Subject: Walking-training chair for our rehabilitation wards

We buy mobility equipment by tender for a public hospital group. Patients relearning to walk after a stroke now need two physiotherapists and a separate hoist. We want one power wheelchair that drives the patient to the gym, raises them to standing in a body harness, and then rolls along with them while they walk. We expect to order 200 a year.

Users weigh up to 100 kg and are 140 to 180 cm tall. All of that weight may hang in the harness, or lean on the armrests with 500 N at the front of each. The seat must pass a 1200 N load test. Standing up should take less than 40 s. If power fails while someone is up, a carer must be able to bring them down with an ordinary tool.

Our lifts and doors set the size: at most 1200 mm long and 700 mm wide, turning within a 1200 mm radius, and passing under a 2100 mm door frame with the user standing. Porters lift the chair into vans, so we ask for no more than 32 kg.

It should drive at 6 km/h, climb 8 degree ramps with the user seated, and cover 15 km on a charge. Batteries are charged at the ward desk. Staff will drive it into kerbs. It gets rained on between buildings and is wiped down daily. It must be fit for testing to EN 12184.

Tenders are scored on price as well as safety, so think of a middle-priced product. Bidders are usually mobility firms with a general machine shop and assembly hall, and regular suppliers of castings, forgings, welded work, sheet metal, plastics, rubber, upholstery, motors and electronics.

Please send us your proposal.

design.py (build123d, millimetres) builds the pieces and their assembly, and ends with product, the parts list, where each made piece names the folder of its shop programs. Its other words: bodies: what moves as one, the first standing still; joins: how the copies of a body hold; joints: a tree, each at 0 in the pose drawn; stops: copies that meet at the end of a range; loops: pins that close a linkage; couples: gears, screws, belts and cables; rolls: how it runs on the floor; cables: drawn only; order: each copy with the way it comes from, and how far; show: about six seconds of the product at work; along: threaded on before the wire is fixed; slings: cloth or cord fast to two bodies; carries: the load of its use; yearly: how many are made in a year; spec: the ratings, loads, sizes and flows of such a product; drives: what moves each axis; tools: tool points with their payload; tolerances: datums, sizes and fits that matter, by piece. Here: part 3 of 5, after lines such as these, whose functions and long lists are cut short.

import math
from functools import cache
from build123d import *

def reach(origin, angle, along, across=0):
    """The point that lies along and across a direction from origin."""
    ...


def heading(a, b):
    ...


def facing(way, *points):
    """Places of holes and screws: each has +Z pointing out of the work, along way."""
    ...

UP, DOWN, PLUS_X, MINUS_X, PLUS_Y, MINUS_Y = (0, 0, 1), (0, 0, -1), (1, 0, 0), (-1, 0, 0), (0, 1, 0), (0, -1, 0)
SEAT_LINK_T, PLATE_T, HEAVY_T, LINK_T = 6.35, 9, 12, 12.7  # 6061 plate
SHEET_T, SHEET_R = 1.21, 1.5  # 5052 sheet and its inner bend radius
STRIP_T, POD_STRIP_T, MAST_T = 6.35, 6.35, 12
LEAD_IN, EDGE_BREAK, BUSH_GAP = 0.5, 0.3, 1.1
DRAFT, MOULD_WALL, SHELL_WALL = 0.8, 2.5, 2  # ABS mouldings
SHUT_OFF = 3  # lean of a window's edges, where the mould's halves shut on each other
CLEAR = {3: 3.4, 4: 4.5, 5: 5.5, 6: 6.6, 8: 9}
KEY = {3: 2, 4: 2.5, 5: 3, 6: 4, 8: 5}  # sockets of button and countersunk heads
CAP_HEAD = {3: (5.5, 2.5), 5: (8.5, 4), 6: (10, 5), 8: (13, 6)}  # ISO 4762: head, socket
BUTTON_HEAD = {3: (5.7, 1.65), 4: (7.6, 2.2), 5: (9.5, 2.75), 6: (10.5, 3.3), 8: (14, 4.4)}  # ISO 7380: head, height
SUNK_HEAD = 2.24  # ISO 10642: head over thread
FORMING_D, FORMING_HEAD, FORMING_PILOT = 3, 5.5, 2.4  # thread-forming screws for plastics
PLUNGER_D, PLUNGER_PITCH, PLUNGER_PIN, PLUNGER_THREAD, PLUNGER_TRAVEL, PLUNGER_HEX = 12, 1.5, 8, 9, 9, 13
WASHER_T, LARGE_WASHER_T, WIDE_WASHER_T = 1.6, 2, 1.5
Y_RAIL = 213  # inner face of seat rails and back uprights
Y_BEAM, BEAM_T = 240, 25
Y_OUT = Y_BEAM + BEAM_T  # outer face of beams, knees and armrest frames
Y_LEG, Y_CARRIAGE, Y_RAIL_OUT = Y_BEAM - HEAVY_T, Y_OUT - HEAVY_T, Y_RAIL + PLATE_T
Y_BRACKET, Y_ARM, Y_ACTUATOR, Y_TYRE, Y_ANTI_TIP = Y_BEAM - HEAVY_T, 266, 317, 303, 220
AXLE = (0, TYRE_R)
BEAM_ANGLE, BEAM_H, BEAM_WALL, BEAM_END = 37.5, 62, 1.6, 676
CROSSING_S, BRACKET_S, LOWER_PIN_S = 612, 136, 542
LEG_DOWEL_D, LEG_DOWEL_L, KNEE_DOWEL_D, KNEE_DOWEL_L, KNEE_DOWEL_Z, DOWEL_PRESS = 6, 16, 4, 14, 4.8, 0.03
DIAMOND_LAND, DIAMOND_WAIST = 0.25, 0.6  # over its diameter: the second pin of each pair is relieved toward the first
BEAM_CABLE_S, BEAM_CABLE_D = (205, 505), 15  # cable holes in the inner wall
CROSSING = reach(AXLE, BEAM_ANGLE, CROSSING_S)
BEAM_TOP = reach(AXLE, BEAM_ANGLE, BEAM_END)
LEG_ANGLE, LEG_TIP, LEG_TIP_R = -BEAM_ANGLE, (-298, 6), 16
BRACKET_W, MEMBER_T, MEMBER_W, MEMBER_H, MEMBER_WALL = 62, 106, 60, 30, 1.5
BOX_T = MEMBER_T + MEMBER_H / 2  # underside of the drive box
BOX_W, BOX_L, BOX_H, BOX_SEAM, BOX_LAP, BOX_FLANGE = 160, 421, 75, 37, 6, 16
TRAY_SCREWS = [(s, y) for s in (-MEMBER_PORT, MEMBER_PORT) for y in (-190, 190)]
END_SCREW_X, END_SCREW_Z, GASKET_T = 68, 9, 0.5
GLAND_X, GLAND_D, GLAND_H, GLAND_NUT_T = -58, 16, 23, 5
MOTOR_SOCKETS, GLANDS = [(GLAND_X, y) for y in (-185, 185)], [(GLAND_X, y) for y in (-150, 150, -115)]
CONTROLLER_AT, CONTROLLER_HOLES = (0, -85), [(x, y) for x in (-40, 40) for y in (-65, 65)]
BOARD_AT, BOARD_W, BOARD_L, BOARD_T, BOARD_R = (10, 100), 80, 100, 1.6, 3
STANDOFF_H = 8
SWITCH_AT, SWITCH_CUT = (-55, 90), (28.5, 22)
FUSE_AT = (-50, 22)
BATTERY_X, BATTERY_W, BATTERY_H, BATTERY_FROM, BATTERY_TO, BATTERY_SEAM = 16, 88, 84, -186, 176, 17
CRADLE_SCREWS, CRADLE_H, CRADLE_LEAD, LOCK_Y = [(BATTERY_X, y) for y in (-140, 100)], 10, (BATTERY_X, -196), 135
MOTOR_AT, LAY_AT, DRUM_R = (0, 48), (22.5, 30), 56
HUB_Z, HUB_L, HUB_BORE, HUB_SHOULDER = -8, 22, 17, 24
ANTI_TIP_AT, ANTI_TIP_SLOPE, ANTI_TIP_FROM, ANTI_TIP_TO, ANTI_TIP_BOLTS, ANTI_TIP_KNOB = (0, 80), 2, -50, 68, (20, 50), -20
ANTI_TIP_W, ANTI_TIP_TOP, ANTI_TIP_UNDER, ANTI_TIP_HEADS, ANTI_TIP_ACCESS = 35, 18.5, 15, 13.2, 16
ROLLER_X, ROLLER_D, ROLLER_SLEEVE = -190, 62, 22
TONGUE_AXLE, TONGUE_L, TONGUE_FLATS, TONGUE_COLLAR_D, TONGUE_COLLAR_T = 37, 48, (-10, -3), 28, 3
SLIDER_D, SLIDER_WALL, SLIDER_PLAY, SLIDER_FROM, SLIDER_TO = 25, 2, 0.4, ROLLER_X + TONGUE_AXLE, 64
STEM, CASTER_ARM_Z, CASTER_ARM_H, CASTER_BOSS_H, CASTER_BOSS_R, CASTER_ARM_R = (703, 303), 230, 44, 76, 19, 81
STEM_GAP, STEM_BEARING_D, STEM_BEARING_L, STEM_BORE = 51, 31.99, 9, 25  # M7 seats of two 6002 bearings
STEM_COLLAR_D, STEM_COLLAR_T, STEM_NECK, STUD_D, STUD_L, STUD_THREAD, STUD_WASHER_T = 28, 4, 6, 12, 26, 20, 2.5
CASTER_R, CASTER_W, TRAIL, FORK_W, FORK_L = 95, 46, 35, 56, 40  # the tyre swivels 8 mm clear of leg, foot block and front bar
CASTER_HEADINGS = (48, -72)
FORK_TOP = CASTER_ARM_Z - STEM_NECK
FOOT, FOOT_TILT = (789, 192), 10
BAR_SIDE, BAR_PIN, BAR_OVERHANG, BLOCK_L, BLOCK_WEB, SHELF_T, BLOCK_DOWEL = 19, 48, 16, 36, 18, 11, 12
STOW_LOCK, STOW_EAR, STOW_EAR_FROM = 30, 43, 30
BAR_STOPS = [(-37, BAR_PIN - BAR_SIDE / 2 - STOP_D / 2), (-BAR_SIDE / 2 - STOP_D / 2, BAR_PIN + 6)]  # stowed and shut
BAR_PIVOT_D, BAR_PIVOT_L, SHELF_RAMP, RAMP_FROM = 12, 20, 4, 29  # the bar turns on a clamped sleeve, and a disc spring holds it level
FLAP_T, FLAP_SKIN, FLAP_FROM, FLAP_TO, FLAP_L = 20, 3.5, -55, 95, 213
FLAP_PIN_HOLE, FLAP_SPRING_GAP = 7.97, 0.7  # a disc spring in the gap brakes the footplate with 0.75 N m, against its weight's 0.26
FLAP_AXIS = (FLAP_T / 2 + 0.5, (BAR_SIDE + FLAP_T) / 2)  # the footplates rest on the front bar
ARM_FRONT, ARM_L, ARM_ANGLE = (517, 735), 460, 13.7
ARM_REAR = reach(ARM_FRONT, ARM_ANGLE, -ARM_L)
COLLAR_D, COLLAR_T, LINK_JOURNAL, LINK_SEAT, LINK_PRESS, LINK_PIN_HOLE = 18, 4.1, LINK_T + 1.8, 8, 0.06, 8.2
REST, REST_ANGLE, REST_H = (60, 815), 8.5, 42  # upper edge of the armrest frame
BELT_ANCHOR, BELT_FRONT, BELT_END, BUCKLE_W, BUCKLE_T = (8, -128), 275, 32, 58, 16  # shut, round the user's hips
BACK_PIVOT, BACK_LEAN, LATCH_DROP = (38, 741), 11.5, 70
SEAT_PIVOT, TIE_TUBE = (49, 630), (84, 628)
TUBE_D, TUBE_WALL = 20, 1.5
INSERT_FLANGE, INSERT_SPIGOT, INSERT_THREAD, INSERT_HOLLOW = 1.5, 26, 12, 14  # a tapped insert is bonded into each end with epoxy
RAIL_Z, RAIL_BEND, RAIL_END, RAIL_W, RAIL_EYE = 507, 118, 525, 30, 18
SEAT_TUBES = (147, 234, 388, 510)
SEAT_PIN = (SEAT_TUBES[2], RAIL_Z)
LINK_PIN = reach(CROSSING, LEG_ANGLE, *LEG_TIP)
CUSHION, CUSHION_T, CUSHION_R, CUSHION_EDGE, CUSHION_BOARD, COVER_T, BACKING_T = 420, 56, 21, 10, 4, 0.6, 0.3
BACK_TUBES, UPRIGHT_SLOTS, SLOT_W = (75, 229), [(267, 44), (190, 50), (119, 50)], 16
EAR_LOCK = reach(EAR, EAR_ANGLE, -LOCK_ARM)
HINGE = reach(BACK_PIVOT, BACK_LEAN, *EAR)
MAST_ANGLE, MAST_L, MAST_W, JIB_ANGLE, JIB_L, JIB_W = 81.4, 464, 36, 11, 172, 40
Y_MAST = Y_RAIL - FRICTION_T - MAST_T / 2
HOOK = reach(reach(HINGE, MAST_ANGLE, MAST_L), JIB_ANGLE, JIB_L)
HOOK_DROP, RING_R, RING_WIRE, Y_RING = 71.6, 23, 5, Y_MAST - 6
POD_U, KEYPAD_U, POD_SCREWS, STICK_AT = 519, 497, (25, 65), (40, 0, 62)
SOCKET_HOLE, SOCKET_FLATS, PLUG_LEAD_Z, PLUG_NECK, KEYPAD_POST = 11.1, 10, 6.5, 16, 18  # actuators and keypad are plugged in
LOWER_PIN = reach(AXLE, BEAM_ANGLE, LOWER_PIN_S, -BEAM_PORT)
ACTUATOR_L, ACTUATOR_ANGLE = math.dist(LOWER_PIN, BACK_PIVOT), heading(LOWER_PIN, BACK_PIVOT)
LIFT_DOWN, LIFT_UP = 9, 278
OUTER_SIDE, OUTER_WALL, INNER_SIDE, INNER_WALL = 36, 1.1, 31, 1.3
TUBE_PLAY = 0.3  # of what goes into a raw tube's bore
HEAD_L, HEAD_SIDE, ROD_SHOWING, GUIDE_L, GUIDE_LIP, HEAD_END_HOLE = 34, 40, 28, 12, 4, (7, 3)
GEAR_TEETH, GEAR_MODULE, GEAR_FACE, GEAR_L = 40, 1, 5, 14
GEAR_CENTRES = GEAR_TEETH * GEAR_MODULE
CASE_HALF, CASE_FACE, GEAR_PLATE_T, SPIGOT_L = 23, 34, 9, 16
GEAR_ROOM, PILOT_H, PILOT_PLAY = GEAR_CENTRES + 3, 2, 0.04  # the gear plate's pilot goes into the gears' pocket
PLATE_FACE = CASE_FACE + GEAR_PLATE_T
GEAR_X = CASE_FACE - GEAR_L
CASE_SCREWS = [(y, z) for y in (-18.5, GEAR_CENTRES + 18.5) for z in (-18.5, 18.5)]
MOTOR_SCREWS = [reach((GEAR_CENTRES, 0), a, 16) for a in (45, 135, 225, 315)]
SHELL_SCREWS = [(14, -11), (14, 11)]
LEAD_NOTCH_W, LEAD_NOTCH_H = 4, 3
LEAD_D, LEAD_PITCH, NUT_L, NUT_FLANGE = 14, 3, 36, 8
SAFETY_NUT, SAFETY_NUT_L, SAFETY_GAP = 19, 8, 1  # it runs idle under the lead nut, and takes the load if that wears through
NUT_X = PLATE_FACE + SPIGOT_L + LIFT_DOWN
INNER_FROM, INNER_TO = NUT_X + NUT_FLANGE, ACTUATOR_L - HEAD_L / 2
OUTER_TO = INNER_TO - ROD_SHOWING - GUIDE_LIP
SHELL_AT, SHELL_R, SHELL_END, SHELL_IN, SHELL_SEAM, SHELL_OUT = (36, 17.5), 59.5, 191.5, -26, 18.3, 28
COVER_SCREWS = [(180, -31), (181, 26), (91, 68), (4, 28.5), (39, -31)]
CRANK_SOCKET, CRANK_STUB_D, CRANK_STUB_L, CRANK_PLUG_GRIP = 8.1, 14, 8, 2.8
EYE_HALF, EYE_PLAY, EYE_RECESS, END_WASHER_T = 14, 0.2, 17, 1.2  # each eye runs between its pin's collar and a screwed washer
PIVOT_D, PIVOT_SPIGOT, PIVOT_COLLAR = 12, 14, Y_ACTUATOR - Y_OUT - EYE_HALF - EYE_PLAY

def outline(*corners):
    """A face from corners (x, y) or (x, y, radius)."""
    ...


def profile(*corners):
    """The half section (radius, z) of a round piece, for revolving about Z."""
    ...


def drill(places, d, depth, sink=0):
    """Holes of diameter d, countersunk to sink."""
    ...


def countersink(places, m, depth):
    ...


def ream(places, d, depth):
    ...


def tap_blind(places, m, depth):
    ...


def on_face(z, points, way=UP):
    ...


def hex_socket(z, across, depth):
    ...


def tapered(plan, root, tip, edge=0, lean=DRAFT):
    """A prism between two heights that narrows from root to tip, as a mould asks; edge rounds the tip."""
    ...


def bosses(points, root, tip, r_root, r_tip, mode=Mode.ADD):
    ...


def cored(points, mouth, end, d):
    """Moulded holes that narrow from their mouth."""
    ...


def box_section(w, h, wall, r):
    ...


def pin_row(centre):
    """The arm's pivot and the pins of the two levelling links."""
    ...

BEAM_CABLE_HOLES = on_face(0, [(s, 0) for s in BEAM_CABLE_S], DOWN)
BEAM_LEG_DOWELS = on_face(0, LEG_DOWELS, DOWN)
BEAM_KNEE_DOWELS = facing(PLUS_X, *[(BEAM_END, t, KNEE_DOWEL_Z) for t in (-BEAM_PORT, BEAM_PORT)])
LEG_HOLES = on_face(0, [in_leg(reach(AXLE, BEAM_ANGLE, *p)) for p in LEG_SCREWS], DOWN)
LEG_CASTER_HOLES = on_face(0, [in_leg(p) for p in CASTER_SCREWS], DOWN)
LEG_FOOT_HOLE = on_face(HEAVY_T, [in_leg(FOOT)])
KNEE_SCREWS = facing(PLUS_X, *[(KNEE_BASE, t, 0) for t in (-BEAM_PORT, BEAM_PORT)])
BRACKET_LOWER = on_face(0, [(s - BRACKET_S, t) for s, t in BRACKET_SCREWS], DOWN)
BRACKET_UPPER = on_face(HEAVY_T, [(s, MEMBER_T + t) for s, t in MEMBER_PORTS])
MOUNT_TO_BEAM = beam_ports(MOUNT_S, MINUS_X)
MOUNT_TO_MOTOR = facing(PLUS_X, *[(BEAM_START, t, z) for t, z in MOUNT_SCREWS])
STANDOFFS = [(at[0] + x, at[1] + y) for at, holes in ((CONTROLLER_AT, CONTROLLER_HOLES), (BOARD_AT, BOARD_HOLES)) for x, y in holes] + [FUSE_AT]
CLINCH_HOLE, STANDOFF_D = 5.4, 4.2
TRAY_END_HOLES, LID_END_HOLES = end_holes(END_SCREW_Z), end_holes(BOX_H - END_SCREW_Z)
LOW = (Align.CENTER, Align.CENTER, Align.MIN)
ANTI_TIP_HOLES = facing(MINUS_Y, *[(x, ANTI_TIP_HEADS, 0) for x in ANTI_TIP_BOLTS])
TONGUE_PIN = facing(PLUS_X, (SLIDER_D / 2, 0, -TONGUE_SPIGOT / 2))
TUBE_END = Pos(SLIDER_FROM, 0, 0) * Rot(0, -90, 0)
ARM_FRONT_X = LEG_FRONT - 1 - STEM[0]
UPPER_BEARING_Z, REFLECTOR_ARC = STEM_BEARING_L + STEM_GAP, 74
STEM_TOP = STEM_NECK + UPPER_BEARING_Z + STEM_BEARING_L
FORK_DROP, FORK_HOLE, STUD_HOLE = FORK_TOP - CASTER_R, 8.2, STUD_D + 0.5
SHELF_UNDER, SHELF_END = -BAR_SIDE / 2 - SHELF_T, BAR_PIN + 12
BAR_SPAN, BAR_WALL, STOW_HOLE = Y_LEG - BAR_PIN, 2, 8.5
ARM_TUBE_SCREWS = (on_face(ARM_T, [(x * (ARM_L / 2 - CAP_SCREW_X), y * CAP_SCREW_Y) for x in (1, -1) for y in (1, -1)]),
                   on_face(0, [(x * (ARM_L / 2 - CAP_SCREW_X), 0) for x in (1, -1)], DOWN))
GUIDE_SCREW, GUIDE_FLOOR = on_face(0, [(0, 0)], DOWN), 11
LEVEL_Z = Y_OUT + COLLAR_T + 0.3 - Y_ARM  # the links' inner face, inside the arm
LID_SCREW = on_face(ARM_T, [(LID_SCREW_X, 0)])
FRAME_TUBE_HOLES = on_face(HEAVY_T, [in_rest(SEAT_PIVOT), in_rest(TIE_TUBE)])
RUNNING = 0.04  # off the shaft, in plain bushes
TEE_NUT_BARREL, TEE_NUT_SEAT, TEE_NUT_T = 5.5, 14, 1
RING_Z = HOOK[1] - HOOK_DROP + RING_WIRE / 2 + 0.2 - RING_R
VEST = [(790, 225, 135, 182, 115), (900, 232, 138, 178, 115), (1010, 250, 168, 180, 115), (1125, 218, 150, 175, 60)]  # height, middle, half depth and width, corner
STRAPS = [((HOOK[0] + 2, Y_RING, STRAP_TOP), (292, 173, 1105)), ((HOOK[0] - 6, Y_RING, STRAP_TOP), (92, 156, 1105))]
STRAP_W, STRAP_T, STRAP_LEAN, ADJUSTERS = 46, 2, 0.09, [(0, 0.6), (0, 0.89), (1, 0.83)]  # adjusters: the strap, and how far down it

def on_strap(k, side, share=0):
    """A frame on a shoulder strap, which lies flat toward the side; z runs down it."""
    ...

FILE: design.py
def make_harness():
    """As worn, about the chair's floor origin: vest, shoulder straps and the two leg straps."""
    with BuildPart() as harness:
        for wall, mode in ((0, Mode.ADD), (4, Mode.SUBTRACT)):
            for z, x, deep, wide, corner in VEST:
                with BuildSketch(Plane.XY.offset(z)):
                    with Locations((x, 0)):
                        RectangleRounded(2 * (deep - wall), 2 * (wide - wall), corner - wall)
            loft(ruled=True, mode=mode)
        extrude(Plane.XZ * outline((128, 1200), (150, 960, 60), (270, 950, 60), (272, 1200)), 250, both=True, mode=Mode.SUBTRACT)  # arm holes
        extrude(Plane.YZ.offset(280) * outline((-95, 1200), (-20, 990, 15), (20, 990, 15), (95, 1200)), 200, dir=PLUS_X, mode=Mode.SUBTRACT)  # neck
        for side in (-1, 1):
            x, y, z = HOOK[0], side * Y_RING, RING_Z - RING_R
            with Locations((x, y, z - 12)):
                Box(36, 9, 42)
            with Locations(Location((x, y, RING_Z), (90, 0, 0))):
                Torus(RING_R, RING_WIRE / 2, mode=Mode.SUBTRACT)
            for k, ends in enumerate(STRAPS):
                with Locations(on_strap(k, side)):
                    Box(STRAP_W, STRAP_T, math.dist(*ends), align=LOW)
            with BuildSketch(Plane.XZ.offset(side * 62)):
                add(outline((356, 804), (690, 800, 120), (765, 700, 90), (730, 605), (727, 606), (762, 700, 87), (689, 797, 117), (356, 801)))
            extrude(amount=32, both=True)
    return harness.part


# ================================================================ actuators
PIN_THREAD, PIN_BORE, PIN_END_THREAD = 19, 58, 11
THRUST_D, THRUST_L, BEARING_SEAT = 22, 7, 22.03  # thrust bearing F8-22M; ball bearing 608, set in retaining compound


def make_actuator_pin():
    """z runs outward from the face that carries it."""
    s, j, c = (PIVOT_SPIGOT - 0.03) / 2, (PIVOT_D - RUNNING) / 2, LEAD_IN
    back, end = 0.2 - BEAM_T, PIVOT_COLLAR + 2 * (EYE_HALF + EYE_PLAY)
    with BuildPart() as pin:
        revolve(profile((0, back), (s - c, back), (s, back + c), (s, 0), (9, 0), (9, 4), (7.5, 7), (7.5, PIVOT_COLLAR), (j, PIVOT_COLLAR), (j, end - c),
                        (j - c, end), (0, end)), Axis.Z)
        drill(on_face(back, [(0, 0)], DOWN), 8, PIN_THREAD)
        drill(on_face(back, [(0, 0)], DOWN), 6.8, PIN_BORE)
        tap_blind(on_face(end, [(0, 0)]), 5, PIN_END_THREAD)
    return pin.part


def along_tube(x, points, way=PLUS_X):
    return facing(way, *[(x, y, z) for y, z in points])


@cache
def make_gear_case():
    h, eye, wall, joint = CASE_HALF, 14, GEAR_X - 4, CASE_FACE + PILOT_H
    with BuildPart() as case:
        extrude(outline((-eye, -eye, 13), (wall - 10, -eye, 8), (wall, -h, 4), (joint, -h), (joint, GEAR_CENTRES + h), (wall, GEAR_CENTRES + h, 3),
                        (wall, eye, 8), (-eye, eye, 13)), h, both=True)
        with BuildSketch(Plane.YZ.offset(joint)):
            with Locations((GEAR_CENTRES / 2, 0)):
                SlotCenterToCenter(GEAR_CENTRES, GEAR_ROOM)
        extrude(amount=GEAR_X - 1 - joint, mode=Mode.SUBTRACT)
        drill(along_tube(GEAR_X, [(0, 0)]), THRUST_D, THRUST_L)
        drill(along_tube(GEAR_X, [(GEAR_CENTRES, 0)]), CRANK_STUB_D + 1, GEAR_X - wall)
        tap_blind(along_tube(joint, CASE_SCREWS), 3, 9)
        for way in (UP, DOWN):
            drill(on_face(h * way[2], [(0, 0)], way), EYE_RECESS, h - EYE_HALF)
            ream(on_face(EYE_HALF * way[2], [(0, 0)], way), PIVOT_D + 2, 2 * EYE_HALF)
            tap_blind(on_face(h * way[2], SHELL_SCREWS, way), 4, 8.5)
    return case.part


PLATE_TO_CASE = along_tube(PLATE_FACE, CASE_SCREWS)
PLATE_TO_MOTOR = along_tube(CASE_FACE, MOTOR_SCREWS, MINUS_X)


def across_tube(x, size, rows=(0,)):
    """Screws that face each other through a square tube."""
    return on_face(-size / 2, [(x, y) for y in rows], DOWN) + on_face(size / 2, [(x, y) for y in rows])


OUTER_SCREWS = across_tube(PLATE_FACE + SPIGOT_L / 2, OUTER_SIDE)
# A user on the seat's front edge pulls each actuator out with 600 N: nut, rod head and screw gear are fastened for that.
NUT_SCREWS, HEAD_PIN, HEAD_PIN_D = across_tube(INNER_FROM + 10, INNER_SIDE, (-9, 9)), facing(PLUS_Y, (INNER_TO - 8, INNER_SIDE / 2, 0)), 4


@cache
def make_gear_plate():
    spigot = OUTER_SIDE - 2 * OUTER_WALL - TUBE_PLAY
    with BuildPart() as plate:
        with BuildSketch(Plane.YZ.offset(PLATE_FACE)):
            with Locations((GEAR_CENTRES / 2, 0)):
                RectangleRounded(GEAR_CENTRES + 2 * CASE_HALF, 2 * CASE_HALF, 2)
        extrude(amount=PILOT_H - GEAR_PLATE_T)
        with BuildSketch(Plane.YZ.offset(CASE_FACE)):
            with Locations((GEAR_CENTRES / 2, 0)):
                SlotCenterToCenter(GEAR_CENTRES, GEAR_ROOM - PILOT_PLAY)
        extrude(amount=PILOT_H)
        with BuildSketch(Plane.YZ.offset(PLATE_FACE)):
            RectangleRounded(spigot, spigot, 4)
        extrude(amount=SPIGOT_L)
        drill(along_tube(CASE_FACE, [(0, 0)], MINUS_X), 17, GEAR_PLATE_T + SPIGOT_L)
        ream(along_tube(CASE_FACE, [(0, 0)], MINUS_X), BEARING_SEAT, THRUST_L)
        drill(along_tube(CASE_FACE, [(GEAR_CENTRES, 0)], MINUS_X), 12, GEAR_PLATE_T)
        drill(along_tube(PLATE_FACE, [(GEAR_CENTRES, 0)]), MOTOR_BOSS + 0.1, MOTOR_BOSS_H + 0.2)  # centres the gear motor
        countersink(PLATE_TO_CASE, 3, GEAR_PLATE_T)
        countersink(PLATE_TO_MOTOR, 4, GEAR_PLATE_T)
        drill(OUTER_SCREWS, 4, OUTER_SIDE / 2)
    return plate.part

@cache
def gear_blank():
    m, z, thin = GEAR_MODULE, GEAR_TEETH, GEAR_THIN
    pitch, root, tip = m * z / 2, m * (z / 2 - 1.25), m * (z / 2 + 1)
    base = pitch * math.cos(math.radians(20))

    def flank(r):
        a, at_pitch = math.acos(min(base / r, 1)), math.radians(20)
        return math.degrees((math.pi * m / 2 - thin) / (2 * pitch) + math.tan(at_pitch) - at_pitch - math.tan(a) + a)

    with BuildPart() as gear:
        with BuildSketch():
            with BuildLine():
                for k in range(z):
                    a, radii = 360 * k / z, (root, pitch, tip)
                    rise = ThreePointArc(*[reach((0, 0), a - flank(r), r) for r in radii])
                    fall = ThreePointArc(*[reach((0, 0), a + flank(r), r) for r in radii[::-1]])
                    Line(rise @ 1, fall @ 0)
                    Line(fall @ 1, reach((0, 0), a + 360 / z - flank(root), root))
            make_face()
        extrude(amount=GEAR_FACE)
        revolve(profile((0, GEAR_FACE), *GEAR_HUB, (0, GEAR_L)), Axis.Z)
    return gear.part


GEAR_THIN, GEAR_HUB = 0.06, [(10, GEAR_FACE), (9, GEAR_FACE + 1), (9, GEAR_L - 1), (6, GEAR_L - 1), (6, GEAR_L)]
CRANK_STUB = [(CRANK_STUB_D / 2 - LEAD_IN, -CRANK_STUB_L), (CRANK_STUB_D / 2, LEAD_IN - CRANK_STUB_L), (CRANK_STUB_D / 2, 0)]
HUB_HOLE_Z, GEAR_PIN_D = GEAR_FACE + 4.5, 3
HUB_HOLE = facing(PLUS_X, (9, 0, HUB_HOLE_Z))


def make_screw_gear():
    with BuildPart() as gear:
        add(gear_blank())
        drill(on_face(GEAR_L, [(0, 0)]), MOTOR_SHAFT, GEAR_L)
        drill(HUB_HOLE, GEAR_PIN_D, 18)
    return gear.part


def make_motor_gear():
    """It is overhung on the motor's shaft, which bears 120 N sideways; the teeth push with 80 N."""
    with BuildPart() as gear:
        add(gear_blank())
        drill(on_face(GEAR_L, [(0, 0)]), MOTOR_SHAFT, GEAR_L)
        drill(HUB_HOLE, 4, 9)
        revolve(profile((0, -CRANK_STUB_L), *CRANK_STUB, (0, 0)), Axis.Z)
        hex_socket(0, CRANK_SOCKET, CRANK_STUB_L)
    return gear.part


def flat_on_shaft(low, high):
    with Locations((4, 0, low)):
        Box(2, 8, high - low, align=LOW, mode=Mode.SUBTRACT)


def make_lead_screw():
    """Tr14 x 3, its thread drawn plain; z runs along the tube from the lower pin."""
    shoulder, stop, r = CASE_FACE + 7, NUT_X + LIFT_UP + NUT_L, LEAD_D / 2
    with BuildPart() as screw:
        revolve(profile((0, GEAR_X - 6), (3.5, GEAR_X - 6), (3.99, GEAR_X - 5.5), (3.99, shoulder), (6, shoulder), (6, shoulder + 3), (r, shoulder + 4), (r, stop),
                        (0, stop)), Axis.Z)
        drill([Pos(0, 0, GEAR_X) * HUB_HOLE[0]], GEAR_PIN_D, 18)
        with Locations((0, 0, stop)):
            Cylinder(13.5, 3, align=LOW)  # end stop, which also steadies the screw in the inner tube
    return screw.part


NUT_GUIDE, INNER_SPIGOT = OUTER_SIDE - 2 * OUTER_WALL - TUBE_PLAY, INNER_SIDE - 2 * INNER_WALL - TUBE_PLAY
MAGNET_X = INNER_FROM + 4  # the inner tube covers the magnet
MAGNET_SEAT = on_face(-INNER_SPIGOT / 2, [(MAGNET_X, 0)], DOWN)
REEDS = (MAGNET_X - LIFT_DOWN - 5, MAGNET_X + LIFT_UP + 5)  # each opens some 10 mm before the magnet is over it, and so before the nut's stop


def make_lead_nut():
    with BuildPart() as nut:
        for x, side, length in ((NUT_X, NUT_GUIDE, NUT_FLANGE), (INNER_FROM, INNER_SPIGOT, NUT_L - NUT_FLANGE)):
            with BuildSketch(Plane.YZ.offset(x)):
                RectangleRounded(side, side, 2)
            extrude(amount=length)
        drill(along_tube(NUT_X, [(0, 0)], MINUS_X), LEAD_D + 0.1, NUT_L)
        with BuildSketch(Plane.YZ.offset(NUT_X)):
            RegularPolygon(SAFETY_NUT / 2, 6, major_radius=False)
        extrude(amount=SAFETY_NUT_L + SAFETY_GAP, mode=Mode.SUBTRACT)
        drill(NUT_SCREWS, FORMING_PILOT, 11.5)
        drill(MAGNET_SEAT, 6, 3.2)
    return nut.part


def make_safety_nut():
    """It rides on the screw's thread, and its hexagon keeps it in step with the lead nut."""
    with BuildPart() as nut:
        with BuildSketch(Plane.YZ.offset(NUT_X)):
            RegularPolygon(SAFETY_NUT / 2, 6, major_radius=False)
            Circle(LEAD_D / 2 + 0.05, mode=Mode.SUBTRACT)
        extrude(amount=SAFETY_NUT_L)
    return nut.part


MOTOR_D, MOTOR_CAN_D, MOTOR_GEARBOX, MOTOR_CAN, MOTOR_ENCODER, MOTOR_DEEP = 42, 41.8, 41.5, 67, 14, 8
MOTOR_BOSS, MOTOR_BOSS_H, MOTOR_SHAFT, MOTOR_SHAFT_L, MOTOR_FLAT_L = 25, 2.5, 8, 22, 16
LIFT_MOTOR_HOLES = on_face(0, [(y - GEAR_CENTRES, z) for y, z in MOTOR_SCREWS])


def make_lift_gearbox():
    with BuildPart() as box:
        with Locations((0, 0, -MOTOR_GEARBOX / 2)):
            Cylinder(MOTOR_D / 2, MOTOR_GEARBOX)
        chamfer(box.edges(), 0.4)
        with BuildSketch(Plane.XY.offset(-MOTOR_DEEP - 1), Plane.XY.offset(2 - MOTOR_GEARBOX)):
            Circle(MOTOR_D / 2)
            Circle(MOTOR_D / 2 - 0.4, mode=Mode.SUBTRACT)
        extrude(amount=0.5, mode=Mode.SUBTRACT)  # joints of front cover, ring gear and motor flange
        Cylinder(MOTOR_BOSS / 2, MOTOR_BOSS_H, align=LOW)
        drill(LIFT_MOTOR_HOLES, 4, MOTOR_DEEP)
        Cylinder(MOTOR_SHAFT / 2 + 0.1, 2 * MOTOR_DEEP, mode=Mode.SUBTRACT)
    return box.part


def make_lift_motor():
    end = -MOTOR_GEARBOX - MOTOR_CAN
    with BuildPart() as motor:
        with Locations((0, 0, end + MOTOR_CAN / 2)):
            Cylinder(MOTOR_CAN_D / 2, MOTOR_CAN)
        fillet(motor.edges().group_by(Axis.Z)[0], MOTOR_CAN_D * 0.03)
        with Locations((0, 0, end + MOTOR_CAN * 0.45)):
            Cylinder(MOTOR_CAN_D / 2 + 0.08, MOTOR_CAN * 0.6)  # flux ring
        with Locations((0, 0, end - MOTOR_ENCODER / 2)):
            Cylinder(MOTOR_CAN_D * 0.45, MOTOR_ENCODER)  # encoder under its cap
        with Locations((0, -MOTOR_CAN_D * 0.2, end - MOTOR_ENCODER - 2)):
            Box(15, 5, 5)  # six-way plug
        with Locations((0, -MOTOR_CAN_D * 0.2, end - MOTOR_ENCODER - 3)):
            Box(13, 3.6, 4, mode=Mode.SUBTRACT)
    return motor.part


def make_lift_motor_shaft():
    with BuildPart() as shaft:
        with Locations((0, 0, -MOTOR_DEEP)):
            Cylinder(MOTOR_SHAFT / 2, MOTOR_SHAFT_L + MOTOR_DEEP, align=LOW)
        chamfer(shaft.edges().group_by(Axis.Z)[-1], 0.4)
        flat_on_shaft(MOTOR_SHAFT_L - MOTOR_FLAT_L, MOTOR_SHAFT_L)
    return shaft.part


def make_outer_tube():
    with BuildPart() as tube:
        extrude(Plane.YZ.offset(PLATE_FACE) * box_section(OUTER_SIDE, OUTER_SIDE, OUTER_WALL, 3), OUTER_TO - PLATE_FACE, dir=PLUS_X)
        drill(OUTER_SCREWS, CLEAR[4], OUTER_WALL)
    return tube.part


def make_inner_tube():
    with BuildPart() as tube:
        extrude(Plane.YZ.offset(INNER_FROM) * box_section(INNER_SIDE, INNER_SIDE, INNER_WALL, 2.5), INNER_TO - INNER_FROM, dir=PLUS_X)
        drill(NUT_SCREWS, 3.2, INNER_WALL, FORMING_HEAD)
        drill(HEAD_PIN, HEAD_PIN_D, INNER_SIDE)
    return tube.part


def make_tube_collar():
    with BuildPart() as collar:
        with BuildSketch(Plane.XY.offset(GUIDE_LIP - GUIDE_L)):
            RectangleRounded(HEAD_SIDE, HEAD_SIDE, 4)
        extrude(amount=GUIDE_L)
        chamfer(collar.edges().group_by(Axis.Z)[-1], 1)
        with BuildSketch():
            RectangleRounded(OUTER_SIDE + 0.4, OUTER_SIDE + 0.4, 3)
        extrude(amount=-GUIDE_L, mode=Mode.SUBTRACT)
        with BuildSketch():
            RectangleRounded(INNER_SIDE + 0.6, INNER_SIDE + 0.6, 2.5)
        extrude(amount=GUIDE_L, mode=Mode.SUBTRACT)
    return collar.part


HEAD_SPIGOT, HEAD_BORE = 16, PIVOT_D + 0.1  # acetal closes by 0.06 at -25 C


def make_rod_head():
    """About the upper pin; a cap hides the pin's screw."""
    with BuildPart() as head:
        with BuildSketch(Plane.YZ):
            RectangleRounded(HEAD_SIDE, HEAD_SIDE, 4)
        extrude(amount=HEAD_L / 2, both=True)
        with BuildSketch(Plane.YZ.offset(-HEAD_L / 2)):
            RectangleRounded(INNER_SPIGOT, INNER_SPIGOT, 2)
        extrude(amount=-HEAD_SPIGOT)
        drill(across_tube(0, HEAD_SIDE), EYE_RECESS, HEAD_SIDE / 2 - EYE_HALF)
        drill(on_face(EYE_HALF, [(0, 0)]), HEAD_BORE, 2 * EYE_HALF)  # the lead-in is on the pin
        drill([Pos(-ACTUATOR_L, 0, 0) * HEAD_PIN[0]], HEAD_PIN_D, INNER_SIDE)
        drill(along_tube(HEAD_L / 2, [(0, 0)]), *HEAD_END_HOLE)
    return head.part


def make_rod_head_cap():
    """Its skirt has a rib, 0.3 larger across than the recess."""
    r = EYE_RECESS / 2
    with BuildPart() as cap:
        revolve(profile((0, -1.2), (r - 1.1, -1.2), (r - 1.1, -4), (r - 0.4, -4), (r + 0.15, -3.4), (r + 0.15, -2), (r - 0.05, -1.6), (r - 0.05, 0), (0, 0)), Axis.Z)
    return cap.part


def shell_outline(inset=0):
    low, end = SHELL_AT[1] + SHELL_R - inset, SHELL_END - inset
    with BuildSketch() as plan:
        with Locations(SHELL_AT):
            Circle(SHELL_R - inset)
        add(outline((SHELL_AT[0], 8 + inset), (129 + inset / 2, 8 + inset, 4 + inset), (165 + inset / 2, -43 + inset, 13 - inset), (end, -43 + inset, 15 - inset),
                    (end, low, 52 - inset), (SHELL_AT[0], low)))
    return plan.face()


SHELL_TO_CASE = on_face(SHELL_IN, SHELL_SCREWS, DOWN)
SHELL_LEAD = (0, 48)  # the socket in the inner face
PLUG_D, COVER_SINK = 16, 0.6
CRANK_ANGLE = 180 - math.degrees(math.asin((GEAR_CENTRES - SHELL_AT[1]) / (SHELL_R - SHELL_WALL / 2)))
CRANK_HOLE = facing((*reach((0, 0), CRANK_ANGLE, 1), 0), (*reach(SHELL_AT, CRANK_ANGLE, SHELL_R - 0.1), 0))  # on the motor's axis


def tube_way():
    """The window for the outer tube, and under it a notch for the upper limit switch's lead."""
    way, lean = OUTER_SIDE / 2 + TUBE_PLAY, math.tan(math.radians(SHUT_OFF))
    side = [(LEAD_NOTCH_W / 2 - LEAD_NOTCH_H * lean, -way - LEAD_NOTCH_H), (LEAD_NOTCH_W / 2, -way), (way, -way), (way + (way + SHELL_SEAM) * lean, SHELL_SEAM)]
    with BuildPart() as window:
        extrude(Plane.YZ.offset(PLATE_FACE) * outline(*[(-y, z) for y, z in side[::-1]], *side), SHELL_END, dir=PLUS_X)
    return window.part


@cache
def shell_moulding():
    floor = SHELL_IN + SHELL_WALL
    with BuildPart() as shell:
        add(tapered(shell_outline(), SHELL_SEAM, SHELL_IN, 2))
        add(tapered(shell_outline(SHELL_WALL), SHELL_SEAM, floor, 0.8), mode=Mode.SUBTRACT)
        bosses(COVER_SCREWS, floor, SHELL_SEAM, 4.7, 3.4)
        bosses(COVER_SCREWS, SHELL_IN, 1.5, 2.8, 2, Mode.SUBTRACT)
        bosses(SHELL_SCREWS, floor, -CASE_HALF, 6.5, 6)
        add(tube_way(), mode=Mode.SUBTRACT)
        countersink(SHELL_TO_CASE, 4, 5)
        cored(COVER_SCREWS, SHELL_SEAM, 4, FORMING_PILOT + 0.2)
        drill(on_face(floor, [(0, 0)]), EYE_RECESS, SHELL_WALL)
        with BuildSketch(Plane.XY.offset(SHELL_IN)), Locations(SHELL_LEAD):
            Circle(SOCKET_HOLE / 2)
            Rectangle(SOCKET_HOLE, SOCKET_FLATS, mode=Mode.INTERSECT)
        extrude(amount=SHELL_WALL, mode=Mode.SUBTRACT)
    return shell.part


@cache
def make_actuator_shell_right():
    with BuildPart() as shell:
        add(shell_moulding())
        drill(CRANK_HOLE, PLUG_D, 2 * SHELL_WALL)
    return shell.part


def make_actuator_shell_left():
    return mirror(make_actuator_shell_right(), Plane.XY)


COVER_HOLES = on_face(SHELL_OUT - COVER_SINK, COVER_SCREWS)


@cache
def make_actuator_cover_right():
    roof = SHELL_OUT - SHELL_WALL
    with BuildPart() as cover:
        add(tapered(shell_outline(), SHELL_SEAM, SHELL_OUT))
        chamfer(cover.edges().group_by(Axis.Z)[-1], 1.2)
        add(tapered(shell_outline(SHELL_WALL), SHELL_SEAM, roof, 0.8), mode=Mode.SUBTRACT)
        bosses(COVER_SCREWS, roof, SHELL_SEAM, 4.1, 3.6)
        drill(on_face(SHELL_OUT, COVER_SCREWS), FORMING_HEAD + 0.8, COVER_SINK)
        drill(COVER_HOLES, 3.3, SHELL_WALL - COVER_SINK, FORMING_HEAD)
        cored(COVER_SCREWS, SHELL_SEAM, roof, 3.46)
        drill(on_face(SHELL_OUT, [(0, 0)]), PLUG_D, SHELL_WALL)
    return cover.part


def make_actuator_cover_left():
    return mirror(make_actuator_cover_right(), Plane.XY)


def make_hole_plug(grip):
    r = PLUG_D / 2 - 0.05
    with BuildPart() as plug:
        revolve(profile((r - 1, 0), (r - 1, -6), (r - 0.3, -6), (r + 0.45, -grip - 0.6), (r, -grip - 0.05), (r, 0), (10, 0), (9.6, 1), (0, 1), (0, 0)), Axis.Z)
    return plug.part


def make_reed_switch():
    with BuildPart() as switch:
        Box(20, 8, 3, align=LOW)
    return switch.part


# ================================================================ standard parts
def shank(d, length):
    c = min(0.12 * d, 0.6)
    return [(0, -length), (d / 2 - c, -length), (d / 2, c - length)]


@cache
def make_sunk_screw(d, length, head=None):
    r = (head or SUNK_HEAD * d) / 2
    with BuildPart() as screw:
        revolve(profile(*shank(d, length), (d / 2, d / 2 - r), (r, 0), (0, 0)), Axis.Z)
        hex_socket(0, KEY[d], 0.38 * d)
    return screw.part


@cache
def make_cap_screw(d, length):
    head, key = CAP_HEAD[d]
    with BuildPart() as screw:
        revolve(profile(*shank(d, length), (d / 2, 0), (head / 2, 0), (head / 2, 0.9 * d), (head / 2 - 0.08 * d, d), (0, d)), Axis.Z)
        hex_socket(d, key, 0.55 * d)
    return screw.part


@cache
def make_button_screw(d, length):
    head, high = BUTTON_HEAD[d]
    with BuildPart() as screw:
        revolve(profile(*shank(d, length), (d / 2, 0), (head / 2, 0), (head / 2, 0.15 * high), (0.36 * head, 0.8 * high, high), (0.22 * head, high), (0, high)),
                Axis.Z)
        hex_socket(high, KEY[d], 0.6 * high)
    return screw.part


@cache
def make_hex_bolt(d, length, across, high):
    with BuildPart() as bolt:
        revolve(profile(*shank(d, length), (d / 2, 0), (0, 0)), Axis.Z)
        with BuildSketch():
            RegularPolygon(across / 2, 6, major_radius=False)
        extrude(amount=high)
    return bolt.part


@cache
def make_lock_nut(d, across, body, high):
    with BuildPart() as nut:
        with BuildSketch():
            RegularPolygon(across / 2, 6, major_radius=False)
        extrude(amount=body)
        Cylinder(0.47 * across, high, align=LOW)
        Cylinder(d / 2, high, align=LOW, mode=Mode.SUBTRACT)
    return nut.part


@cache
def make_shoulder_screw(d, length, m, thread, head, high):
    """ISO 7379; the shoulder's end is the origin."""
    with BuildPart() as screw:
        revolve(profile(*shank(m, thread), (m / 2, 0), (d / 2 - 0.015, 0), (d / 2 - 0.015, length), (head / 2, length), (head / 2, length + high - 0.6),
                        (head / 2 - 0.6, length + high), (0, length + high)), Axis.Z)
        hex_socket(length + high, d / 2, 0.6 * high)
    return screw.part


@cache
def make_ring(bore, outside, length):
    """Washers, spacers, bushes and bearing rings, standing on z = 0."""
    with BuildPart() as ring:
        Cylinder(outside / 2, length, align=LOW)
        Cylinder(bore / 2, length, align=LOW, mode=Mode.SUBTRACT)
    return ring.part


def make_disc(d, length):
    with BuildPart() as disc:
        Cylinder(d / 2, length, align=LOW)
    return disc.part


@cache
def make_flanged_bush(bore, flange, length):
    with BuildPart() as bush:
        revolve(profile((bore / 2 + 0.6, 1), (bore / 2, 0.4), (bore / 2, 1 - length), (bore / 2 + 1, 1 - length), (bore / 2 + 1, 0), (flange / 2, 0),
                        (flange / 2, 1)), Axis.Z)
    return bush.part


@cache
def make_dowel(d, length):
    with BuildPart() as pin:
        Cylinder(d / 2, length, align=LOW)
        chamfer(pin.edges().filter_by(GeomType.CIRCLE), 0.5)
    return pin.part


@cache
def make_diamond_pin(d, length):
    """Its lower half is round; the upper one bears on two lands, and leaves room along x."""
    land, waist, r = DIAMOND_LAND * d / 2, DIAMOND_WAIST * d / 2, d / 2
    with BuildPart() as pin:
        add(make_dowel(d, length))
        with BuildSketch(Plane.XY.offset(length / 2)), PolarLocations(0, 2):
            add(outline((land, r), (waist, 0), (land, -r), (d, -r), (d, r)))
        extrude(amount=length / 2, mode=Mode.SUBTRACT)
    return pin.part


@cache
def make_set_screw(d, length):
    with BuildPart() as screw:
        revolve(profile(*shank(d, length), (d / 2, 0), (0, 0)), Axis.Z)
        hex_socket(0, d / 2, 0.45 * d)
    return screw.part


def make_tee_nut():
    r, low = TEE_NUT_BARREL / 2 + 0.03, -CUSHION_BOARD
    with BuildPart() as nut:
        revolve(profile((2, low), (r - 0.4, low), (r, low + 0.5), (r, -TEE_NUT_T), (6.5, -TEE_NUT_T), (6.5, 0), (2, 0)), Axis.Z)
    return nut.part


def make_clinch_nut():
    with BuildPart() as nut:
        revolve(profile((2, -0.9), (CLINCH_HOLE / 2, -0.9), (CLINCH_HOLE / 2, 0), (3.95, 0), (3.95, 2), (2, 2)), Axis.Z)
    return nut.part


@cache
def make_gland():
    with BuildPart() as gland:
        revolve(profile(*shank(GLAND_D, 7), (GLAND_D / 2, 0), (9.5, 0), (9.5, 1), (8, 1), (8, 6.5), (9.1, 6.5), (9.1, GLAND_H, 4), (0, GLAND_H)), Axis.Z)
        for low, high in ((1, 5.5), (6.5, 14.7)):
            with BuildSketch(Plane.XY.offset(low)):
                RegularPolygon(9.5, 6, major_radius=False)
            extrude(amount=high - low)
        Cylinder(4.5, 4 * GLAND_H, mode=Mode.SUBTRACT)
    return gland.part


def make_gland_nut():
    with BuildPart() as nut:
        with BuildSketch():
            RegularPolygon(11, 6, major_radius=False)
            Circle(GLAND_D / 2, mode=Mode.SUBTRACT)
        extrude(amount=GLAND_NUT_T)
    return nut.part


def make_motor_socket():
    with BuildPart() as socket:
        revolve(profile(*shank(GLAND_D, 7), (GLAND_D / 2, 0), (10, 0), (10, 2), (7.5, 2), (7.5, 7), (5.5, 7), (5.5, 0), (0, 0)), Axis.Z)
    return socket.part


def make_motor_plug():
    with BuildPart() as plug:
        revolve(profile((0, 0.5), (5, 0.5), (5.45, 1), (5.45, 7), (8, 7), (8, 16, 2), (5.5, GLAND_H), (0, GLAND_H)), Axis.Z)
    return plug.part


def plug_key(play=0):
    with BuildSketch() as key:
        Circle((7.5 + play) / 2)
        with Locations((1, 0)):
            Rectangle(7 + play, 9, mode=Mode.INTERSECT)
    return key.sketch


def make_lead_socket():
    r, catch = SOCKET_HOLE / 2, -SHELL_WALL - 0.1
    with BuildPart() as socket:
        revolve(profile((0, -9), (r - 0.9, -9), (r + 0.5, catch), (r - 0.1, catch), (r - 0.1, 0), (0, 0)), Axis.Z)
        Box(2 * SOCKET_HOLE, SOCKET_FLATS - 0.2, 20, mode=Mode.INTERSECT)
        Cylinder(7, 1, align=LOW)
        extrude(Plane.XY.offset(1) * plug_key(0.1), -8, dir=UP, mode=Mode.SUBTRACT)
    return socket.part


def make_lead_plug():
    """Its lead leaves along -x, beside the panel."""
    with BuildPart() as plug:
        revolve(profile((0, 1), (6.5, 1), (6.5, 2 * PLUG_LEAD_Z - 1, 2), (0, 2 * PLUG_LEAD_Z - 1)), Axis.Z)
        extrude(Plane.XY.offset(1) * plug_key(), -7, dir=UP)
        chamfer(plug.edges().group_by(Axis.Z)[0], LEAD_IN)
        with Locations(Location((0, 0, PLUG_LEAD_Z), (0, -90, 0))):
            Cylinder(4, PLUG_NECK, align=LOW)
    return plug.part


@cache
def make_disc_spring(outside, bore, t, height):
    """As fitted; its outer edge stands on z = 0."""
    with BuildPart() as spring:
        revolve(profile((outside / 2, 0), (outside / 2, t), (bore / 2, height), (bore / 2, height - t)), Axis.Z)
    return spring.part


@cache
def make_spring_pin(d, length):
    wall, c = d / 5, d / 6
    with BuildPart() as pin:
        revolve(profile((d / 2 - wall, -length), ((d - wall) / 2, -length), (d / 2, c - length), (d / 2, -c), ((d - wall) / 2, 0), (d / 2 - wall, 0)), Axis.Z)
        with Locations((0, -d / 2, -length / 2)):
            Box(0.12 * d, d, length, mode=Mode.SUBTRACT)
    return pin.part


def make_cable_bush():
    r = BEAM_CABLE_D / 2 - 0.05
    with BuildPart() as bush:
        revolve(profile((r - 0.7, -BEAM_WALL - 1.5), (r - 0.1, -BEAM_WALL - 1.5), (r + 0.45, -BEAM_WALL - 0.05), (r, -BEAM_WALL - 0.05), (r, 0), (r + 1.5, 0),
                        (r + 1.5, 1), (r - 0.7, 1, 0.6)), Axis.Z)
    return bush.part


@cache
def make_plunger_body():
    with BuildPart() as body:
        revolve(profile(*shank(PLUNGER_D, PLUNGER_THREAD), (PLUNGER_D / 2, 0), (0, 0)), Axis.Z)
        with BuildSketch():
            RegularPolygon(7, 6, major_radius=False)
        extrude(amount=PLUNGER_HEX)
        Cylinder(PLUNGER_PIN / 2 + 0.03, 60, mode=Mode.SUBTRACT)
    return body.part


PLUNGER_EYE = PLUNGER_HEX + 3.5


@cache
def make_plunger_pin():
    with BuildPart() as pin:
        revolve(profile(*shank(PLUNGER_PIN - 0.04, PLUNGER_THREAD + PLUNGER_TRAVEL), (PLUNGER_PIN / 2 - 0.02, PLUNGER_HEX), (5, PLUNGER_HEX),
                        (5, PLUNGER_EYE + 4, 1), (0, PLUNGER_EYE + 4)), Axis.Z)
        drill(facing(PLUS_X, (5, 0, PLUNGER_EYE)), 4.5, 10)
    return pin.part


def make_plunger_ring():
    with BuildPart() as ring:
        with Locations((0, -11)):
            Torus(11, 1)
    return ring.part


# ================================================================ where every copy stands
def side(y, at, turn=0):
    """A frame on the right side, y from the middle: X is turned up from forward, Z points outward."""
    return Pos(at[0], -y, at[1]) * Rot(90, 0, 0) * Rot(0, 0, turn)


def level(at, turn=0):
    """A frame in the middle plane: X is turned up from forward, Y points left."""
    return side(0, at, turn) * Rot(-90, 0, 0)


def opposite(v):
    return Vector(v.X, -v.Y, v.Z)


def other(place, flat=False):
    """The same place on the left side; flat: the piece is its own or its twin's mirror image in its XY plane, else in XZ."""
    p = Plane(place)
    return Location(Plane(opposite(p.origin), x_dir=opposite(p.x_dir), z_dir=opposite(p.z_dir) * (-1 if flat else 1)))


def on(frame, places):
    return [frame * at for at in places]


def both(*places, flat=False):
    return [*places, *[other(at, flat) for at in places]]


def handed(name, place, flat=True):
    return {f"{name} right": [place], f"{name} left": [other(place, flat)]}


def lift(z):
    return Pos(0, 0, z)


def pin_in_beam(holes, k, length):
    """One of a pair of pins, half sunk in its hole; X runs from the first to the second."""
    return BEAM * Location(Plane(holes[k].position, x_dir=holes[1].position - holes[0].position, z_dir=Plane(holes[k]).z_dir)) * lift(-length / 2)


OVER = Rot(180, 0, 0)
SPOKE_ANGLE = -3
BEAM, LEG, KNEE = side(Y_BEAM, AXLE, BEAM_ANGLE), side(Y_LEG, CROSSING, LEG_ANGLE), side(Y_BEAM + BEAM_T / 2, BEAM_TOP, BEAM_ANGLE)
BRACKET = side(Y_BRACKET, reach(AXLE, BEAM_ANGLE, BRACKET_S), BEAM_ANGLE)
BOX = level(reach(AXLE, BEAM_ANGLE, BRACKET_S, BOX_T), BEAM_ANGLE)
CRADLE, SWITCH = BOX * Pos(BATTERY_X, 0, BOX_H), BOX * Pos(*SWITCH_AT, BOX_H)
BOX_END = BOX * Pos(0, -BOX_L / 2, BOX_H / 2) * Rot(90, 0, 0)
DRIVE, LAYSHAFT, WHEEL = BEAM * Pos(*MOTOR_AT), BEAM * Pos(*LAY_AT), side(Y_TYRE, AXLE, SPOKE_ANGLE)
ANTI_TIP = side(Y_ANTI_TIP, ANTI_TIP_AT, ANTI_TIP_SLOPE)
ROLLER, KNOBS = ANTI_TIP * Pos(ROLLER_X, 0, TONGUE_FLATS[1]), both(ANTI_TIP * Pos(ANTI_TIP_KNOB, 0, -ANTI_TIP_W / 2) * OVER)
CASTER_ARM = Pos(STEM[0], -STEM[1], CASTER_ARM_Z)
STEM_BEARINGS = both(CASTER_ARM * lift(STEM_BEARING_L) * OVER, CASTER_ARM * lift(UPPER_BEARING_Z))
FORKS = [Pos(STEM[0], way * STEM[1], FORK_TOP) * Rot(0, 0, turn) for way, turn in zip((-1, 1), CASTER_HEADINGS)]
CASTERS = [fork * Pos(TRAIL, 0, -FORK_DROP) * Rot(90, 0, 0) for fork in FORKS]
FOOT_REST = level(FOOT, FOOT_TILT)
BLOCKS = [FOOT_REST * Pos(0, -Y_LEG, 0), FOOT_REST * Pos(0, Y_LEG, 0) * Rot(0, 0, 180)]
FLAP = BLOCKS[0] * Pos(0, *FLAP_AXIS)
BAR_PIVOT = FOOT_REST * Pos(0, -BAR_SPAN, -BAR_SIDE / 2)
ARM = side(Y_ARM, reach(ARM_FRONT, ARM_ANGLE, -ARM_L / 2), ARM_ANGLE)
CAPS = [side(Y_ARM, ARM_FRONT, ARM_ANGLE + 180), side(Y_ARM, ARM_REAR, ARM_ANGLE)]
LEVELLERS = [side(Y_ARM + LEVEL_Z, reach(p, ARM_ANGLE, -ARM_L / 2), ARM_ANGLE) for p in pin_row(ARM_FRONT)[1:]]
SEAT_LINK = side(Y_BEAM + BUSH_GAP, LINK_PIN, heading(LINK_PIN, SEAT_PIN))
FRAME = side(Y_CARRIAGE, REST, REST_ANGLE)
BUCKLE = FRAME * Pos(BELT_FRONT, BELT_ANCHOR[1], -Y_CARRIAGE)
POD_BASE = FRAME * Pos(0, -REST_H, HEAVY_T / 2) * Rot(-90, 0, 0)
POD, KEYPAD = POD_BASE * Pos(POD_U, 0, 0), POD_BASE * Pos(KEYPAD_U, 0, 0)
RAIL, UPRIGHT, MAST = side(Y_RAIL, SEAT_PIVOT), side(Y_RAIL, BACK_PIVOT, BACK_LEAN), side(Y_MAST - MAST_T / 2, HINGE, MAST_ANGLE)
SEAT = level(((SEAT_TUBES[1] + SEAT_TUBES[2]) / 2, RAIL_Z + TUBE_D / 2))
BACK = level(reach(BACK_PIVOT, BACK_LEAN, TUBE_D / 2, sum(BACK_TUBES) / 2), BACK_LEAN - 90)
SNAP_HOOK = Pos(HOOK[0], -Y_RING, HOOK[1] - HOOK_DROP) * Rot(0, 0, 90)
PLUNGERS = [*both(UPRIGHT * Pos(*EAR_LOCK, PLATE_T)), *both(UPRIGHT * Pos(0, -LATCH_DROP, 0) * Rot(0, 180, 0)),
            *[FOOT_REST * Pos(x, y, SHELF_UNDER) * OVER for x, y in ((0, BAR_SPAN), (-STOW_LOCK, -BAR_SPAN))]]
ACTUATOR = side(Y_ACTUATOR, LOWER_PIN, ACTUATOR_ANGLE)
AXIAL = ACTUATOR * Rot(0, 90, 0)
GEARS = [AXIAL * lift(GEAR_X), AXIAL * Pos(0, GEAR_CENTRES, GEAR_X) * Rot(0, 0, 180 / GEAR_TEETH)]
MOTOR_FACE = lift(PLATE_FACE - GEAR_X) * OVER
LIFT_MOTOR_AT = AXIAL * Pos(0, GEAR_CENTRES, GEAR_X) * MOTOR_FACE
LIFT_MOTORS = [LIFT_MOTOR_AT, other(LIFT_MOTOR_AT) * Rot(0, 0, 180)]
EYES = both(*[ACTUATOR * Pos(x, 0, EYE_HALF + EYE_PLAY) for x in (0, ACTUATOR_L)])
SHELL_SOCKETS = both(ACTUATOR * Pos(*SHELL_LEAD, SHELL_IN) * OVER)
CROSS_TUBES = {"Carriage": (Y_CARRIAGE, [side(0, SEAT_PIVOT), side(0, TIE_TUBE)]),  # half the length over the inserts, and the places
               "Cushion": (Y_RAIL, [side(0, (x, RAIL_Z)) for x in SEAT_TUBES]),
               "Back": (Y_RAIL, [side(0, reach(BACK_PIVOT, BACK_LEAN, 0, y), BACK_LEAN - 90) for y in BACK_TUBES])}
LINK_PINS = [side(Y_OUT, p) for centre in (ARM_FRONT, ARM_REAR) for p in pin_row(centre)[1:]]

AT = {
    # base frame
    **handed("Beam", BEAM), **handed("Leg", LEG),
    "Cable bush": both(*on(BEAM, BEAM_CABLE_HOLES)),
    "Leg screw": both(*on(LEG, LEG_HOLES)),
    "Leg dowel": both(pin_in_beam(BEAM_LEG_DOWELS, 0, LEG_DOWEL_L)), "Leg diamond pin": both(pin_in_beam(BEAM_LEG_DOWELS, 1, LEG_DOWEL_L)),
    **handed("Knee", KNEE),
    "Knee screw": both(*on(KNEE, KNEE_SCREWS)),
    "Knee dowel": both(pin_in_beam(BEAM_KNEE_DOWELS, 0, KNEE_DOWEL_L)), "Knee diamond pin": both(pin_in_beam(BEAM_KNEE_DOWELS, 1, KNEE_DOWEL_L)),
    "Box bracket": [BRACKET, other(BRACKET) * Rot(0, 0, 180)],
    "Bracket screw": both(*on(BRACKET, BRACKET_LOWER)),

    "Cross member": [side(0, reach(AXLE, BEAM_ANGLE, BRACKET_S, MEMBER_T), BEAM_ANGLE)],
    "Member screw": both(*on(BRACKET, BRACKET_UPPER)),
    "Drive mount": both(BEAM),
    "Mount screw": both(*on(BEAM, MOUNT_TO_BEAM)),
    # drive box and battery
    "Box tray": [BOX], "Box lid": [BOX], "Box gasket": both(BOX_END), "Box end plate": both(BOX_END * lift(GASKET_T)),
    "Tray screw": on(BOX, on_face(SHEET_T, TRAY_SCREWS)),
    "Tray nut": [BOX * at * lift(-SHEET_T) * OVER for at in TRAY_END_HOLES],
    "Lid screw": [BOX * at * lift(GASKET_T + SHEET_T) for at in TRAY_END_HOLES + LID_END_HOLES],
    "Lid nut": on(BOX, on_face(BOX_H - SHEET_T, CRADLE_SCREWS, DOWN)) + [BOX * at * lift(-SHEET_T) * OVER for at in LID_END_HOLES],
    "Standoff": on(BOX, on_face(0, STANDOFFS)),
    "Motor socket": on(BOX, on_face(0, MOTOR_SOCKETS, DOWN)), "Motor plug": on(BOX, on_face(0, MOTOR_SOCKETS, DOWN)),
    "Gland": on(BOX, on_face(0, GLANDS, DOWN)), "Gland nut": on(BOX, on_face(SHEET_T, MOTOR_SOCKETS + GLANDS)),
    "Controller plate": [BOX * Pos(*CONTROLLER_AT, STANDOFF_H)], "Controller board": [BOX * Pos(*CONTROLLER_AT, STANDOFF_H)],
    "Lift board": [BOX * Pos(*BOARD_AT, STANDOFF_H)],
    "Fuse holder": [BOX * Pos(*FUSE_AT, STANDOFF_H)],
    "Board screw": [BOX * Pos(*p, STANDOFF_H + (BOARD_T if 4 <= k < 8 else 3)) for k, p in enumerate(STANDOFFS)],
    "Main switch": [SWITCH], "Main switch rocker": [SWITCH],
    "Battery cradle": [CRADLE],
    "Cradle screw": on(BOX, on_face(BOX_H + CRADLE_H, CRADLE_SCREWS)),
    "Battery base": [CRADLE], "Battery cover": [CRADLE], "Battery cells": [CRADLE],
    "Battery protection board": [CRADLE * Pos(0, 98, CRADLE_H + 5)],
    "Battery lock": [CRADLE * Pos(0, LOCK_Y, 0)],
    # drive units
    **handed("Gearmotor case", BEAM),
    "Gearmotor stator": both(DRIVE), "Gearmotor rotor": both(DRIVE), "Gearmotor layshaft": both(LAYSHAFT),
    "Gearmotor output": both(side(Y_BEAM, AXLE, SPOKE_ANGLE)),
    "Rotor rear bearing": both(DRIVE * lift(-40)), "Rotor front bearing": both(DRIVE * lift(-7)),
    "Output bearing": both(BEAM * lift(24), BEAM * lift(35)), "Output seal": both(BEAM * lift(46)),
    "Brake": both(DRIVE * lift(-65)), "Brake cap": both(DRIVE), "Brake lever": both(DRIVE * Rot(0, 0, 90 - BEAM_ANGLE)),
    "Gearmotor screw": both(*on(BEAM, MOUNT_TO_MOTOR)),
    "Drive rim": both(WHEEL), "Drive tyre": both(WHEEL), "Hub cap": both(WHEEL),
    "Hub washer": both(WHEEL * lift(HUB_Z + HUB_L)), "Hub nut": both(WHEEL * lift(HUB_Z + HUB_L + 2.5)),
    "Anti-tip arm": both(ANTI_TIP, flat=True),
    "Anti-tip screw": both(*on(ANTI_TIP, ANTI_TIP_HOLES)),
    "Anti-tip tube": both(ANTI_TIP), "Tube plug": both(ANTI_TIP * Pos(SLIDER_TO, 0, 0) * Rot(0, 90, 0)),
    "Roller tongue": both(ANTI_TIP * TUBE_END), "Tongue pin": both(ANTI_TIP * TUBE_END * TONGUE_PIN[0] * lift(-0.5)),
    "Knob body": KNOBS, "Anti-tip knob": KNOBS,
    "Roller": both(ROLLER * lift(0.5)), "Roller sleeve": both(ROLLER), "Roller washer": both(ROLLER * lift(ROLLER_SLEEVE)),
    "Roller bolt": both(ROLLER * lift(ROLLER_SLEEVE + WIDE_WASHER_T)), "Roller nut": both(ANTI_TIP * Pos(ROLLER_X, 0, TONGUE_FLATS[0]) * OVER),
    # casters and foot rest
    **handed("Caster arm", CASTER_ARM, flat=False),
    "Caster arm screw": both(*on(LEG, LEG_CASTER_HOLES)),
    "Reflector": both(CASTER_ARM * Pos(ARM_FRONT_X - CASTER_ARM_R, CASTER_ARM_R - CASTER_BOSS_R, CASTER_ARM_H / 2) * Rot(0, 0, -90), flat=True),
    "Stem bearing outer ring": STEM_BEARINGS, "Stem bearing inner ring": STEM_BEARINGS, "Stem sleeve": both(CASTER_ARM * lift(STEM_BEARING_L)),
    "Caster stem": FORKS, "Stem washer": [fork * lift(STEM_TOP) for fork in FORKS], "Stem screw": [fork * lift(STEM_TOP + WASHER_T) for fork in FORKS],
    "Crown washer": [fork * OVER * lift(STRIP_T) for fork in FORKS], "Stem nut": [fork * OVER * lift(STRIP_T + STUD_WASHER_T) for fork in FORKS],
    "Stem cap": both(CASTER_ARM * lift(CASTER_BOSS_H)),
    "Caster fork": FORKS, "Caster rim": CASTERS, "Caster tyre": CASTERS,
    "Hub bearing outer ring": [at * turn * lift(CASTER_W / 2 - 7) for at in CASTERS for turn in (Pos(), OVER)],
    "Hub bearing inner ring": [at * turn * lift(CASTER_W / 2 - 7) for at in CASTERS for turn in (Pos(), OVER)],
    "Axle spacer": [at * turn * lift(CASTER_W / 2) for at in CASTERS for turn in (Pos(), OVER)],
    "Axle sleeve": [at * lift(7 - CASTER_W / 2) for at in CASTERS],
    "Axle bolt": [at * OVER * lift(FORK_W / 2 + STRIP_T) for at in CASTERS],
    "Axle nut": [at * lift(FORK_W / 2 + STRIP_T) for at in CASTERS],
    "Foot block right": BLOCKS[:1], "Foot block left": BLOCKS[1:],
    "Foot block screw": both(*on(LEG, LEG_FOOT_HOLE)),
    "Foot block dowel": both(BLOCKS[0] * Pos(BLOCK_DOWEL, -6, 0) * Rot(-90, 0, 0)),
    "Bar stop": [block * Pos(*p, SHELF_UNDER) for block, p in zip(BLOCKS, BAR_STOPS)],
    "Front bar": [FOOT_REST], "Bar sleeve": [BAR_PIVOT], "Bar spring": [BAR_PIVOT * lift(BAR_SIDE)],
    "Bar washer": [BAR_PIVOT * lift(z) for z in (-WASHER_T, BAR_PIVOT_L)], "Bar pivot screw": [BAR_PIVOT * lift(BAR_PIVOT_L + WASHER_T)],
    "Bar plug": both(FOOT_REST * Pos(0, -BAR_SPAN - BAR_OVERHANG, 0) * Rot(90, 0, 0)),
    **handed("Footplate", FLAP, flat=False),
    "Footplate spring": both(FLAP * Pos(BLOCK_L / 2 + FLAP_SPRING_GAP, 0, 0) * Rot(0, -90, 0)),
    "Footplate pin": both(FLAP * Pos(FLAP_FROM + 103, 0, 0) * Rot(0, -90, 0)),
    # lift arms
    "Arm tube": both(ARM), "Arm cap": both(*CAPS), "Arm cap lid": both(*CAPS),
    "Arm inner screw": both(*on(ARM, ARM_TUBE_SCREWS[1])),
    "Arm outer screw": both(*on(ARM, ARM_TUBE_SCREWS[0])), "Arm lid screw": both(*[cap * LID_SCREW[0] for cap in CAPS]),
    "Link guide": both(ARM), "Link guide screw": both(*on(ARM, GUIDE_SCREW)),
    "Levelling link": both(*LEVELLERS),
    "Link bush": both(*[link * Pos(x * ARM_L / 2, 0, LINK_T) for link in LEVELLERS for x in (1, -1)]),
    "Link pin": both(*LINK_PINS),
    "Knee link screw": both(*[at * lift(COLLAR_T + LINK_JOURNAL) for at in LINK_PINS[:2]]),
    "Carriage link screw": both(*[at * lift(COLLAR_T + LINK_JOURNAL) for at in LINK_PINS[2:]]),
    "Carriage link nut": both(*[at * lift(-HEAVY_T) * OVER for at in LINK_PINS[2:]]),
    "Arm pivot screw": both(side(Y_OUT, ARM_FRONT), side(Y_OUT, ARM_REAR)),
    # carriage
    **handed("Armrest frame", FRAME),
    **{f"{name} tube": places for name, (_, places) in CROSS_TUBES.items()},
    "Tube insert": [end for half, places in CROSS_TUBES.values() for at in places for end in both(at * lift(half - INSERT_FLANGE))],
    "Carriage screw": both(*on(FRAME, FRAME_TUBE_HOLES)),
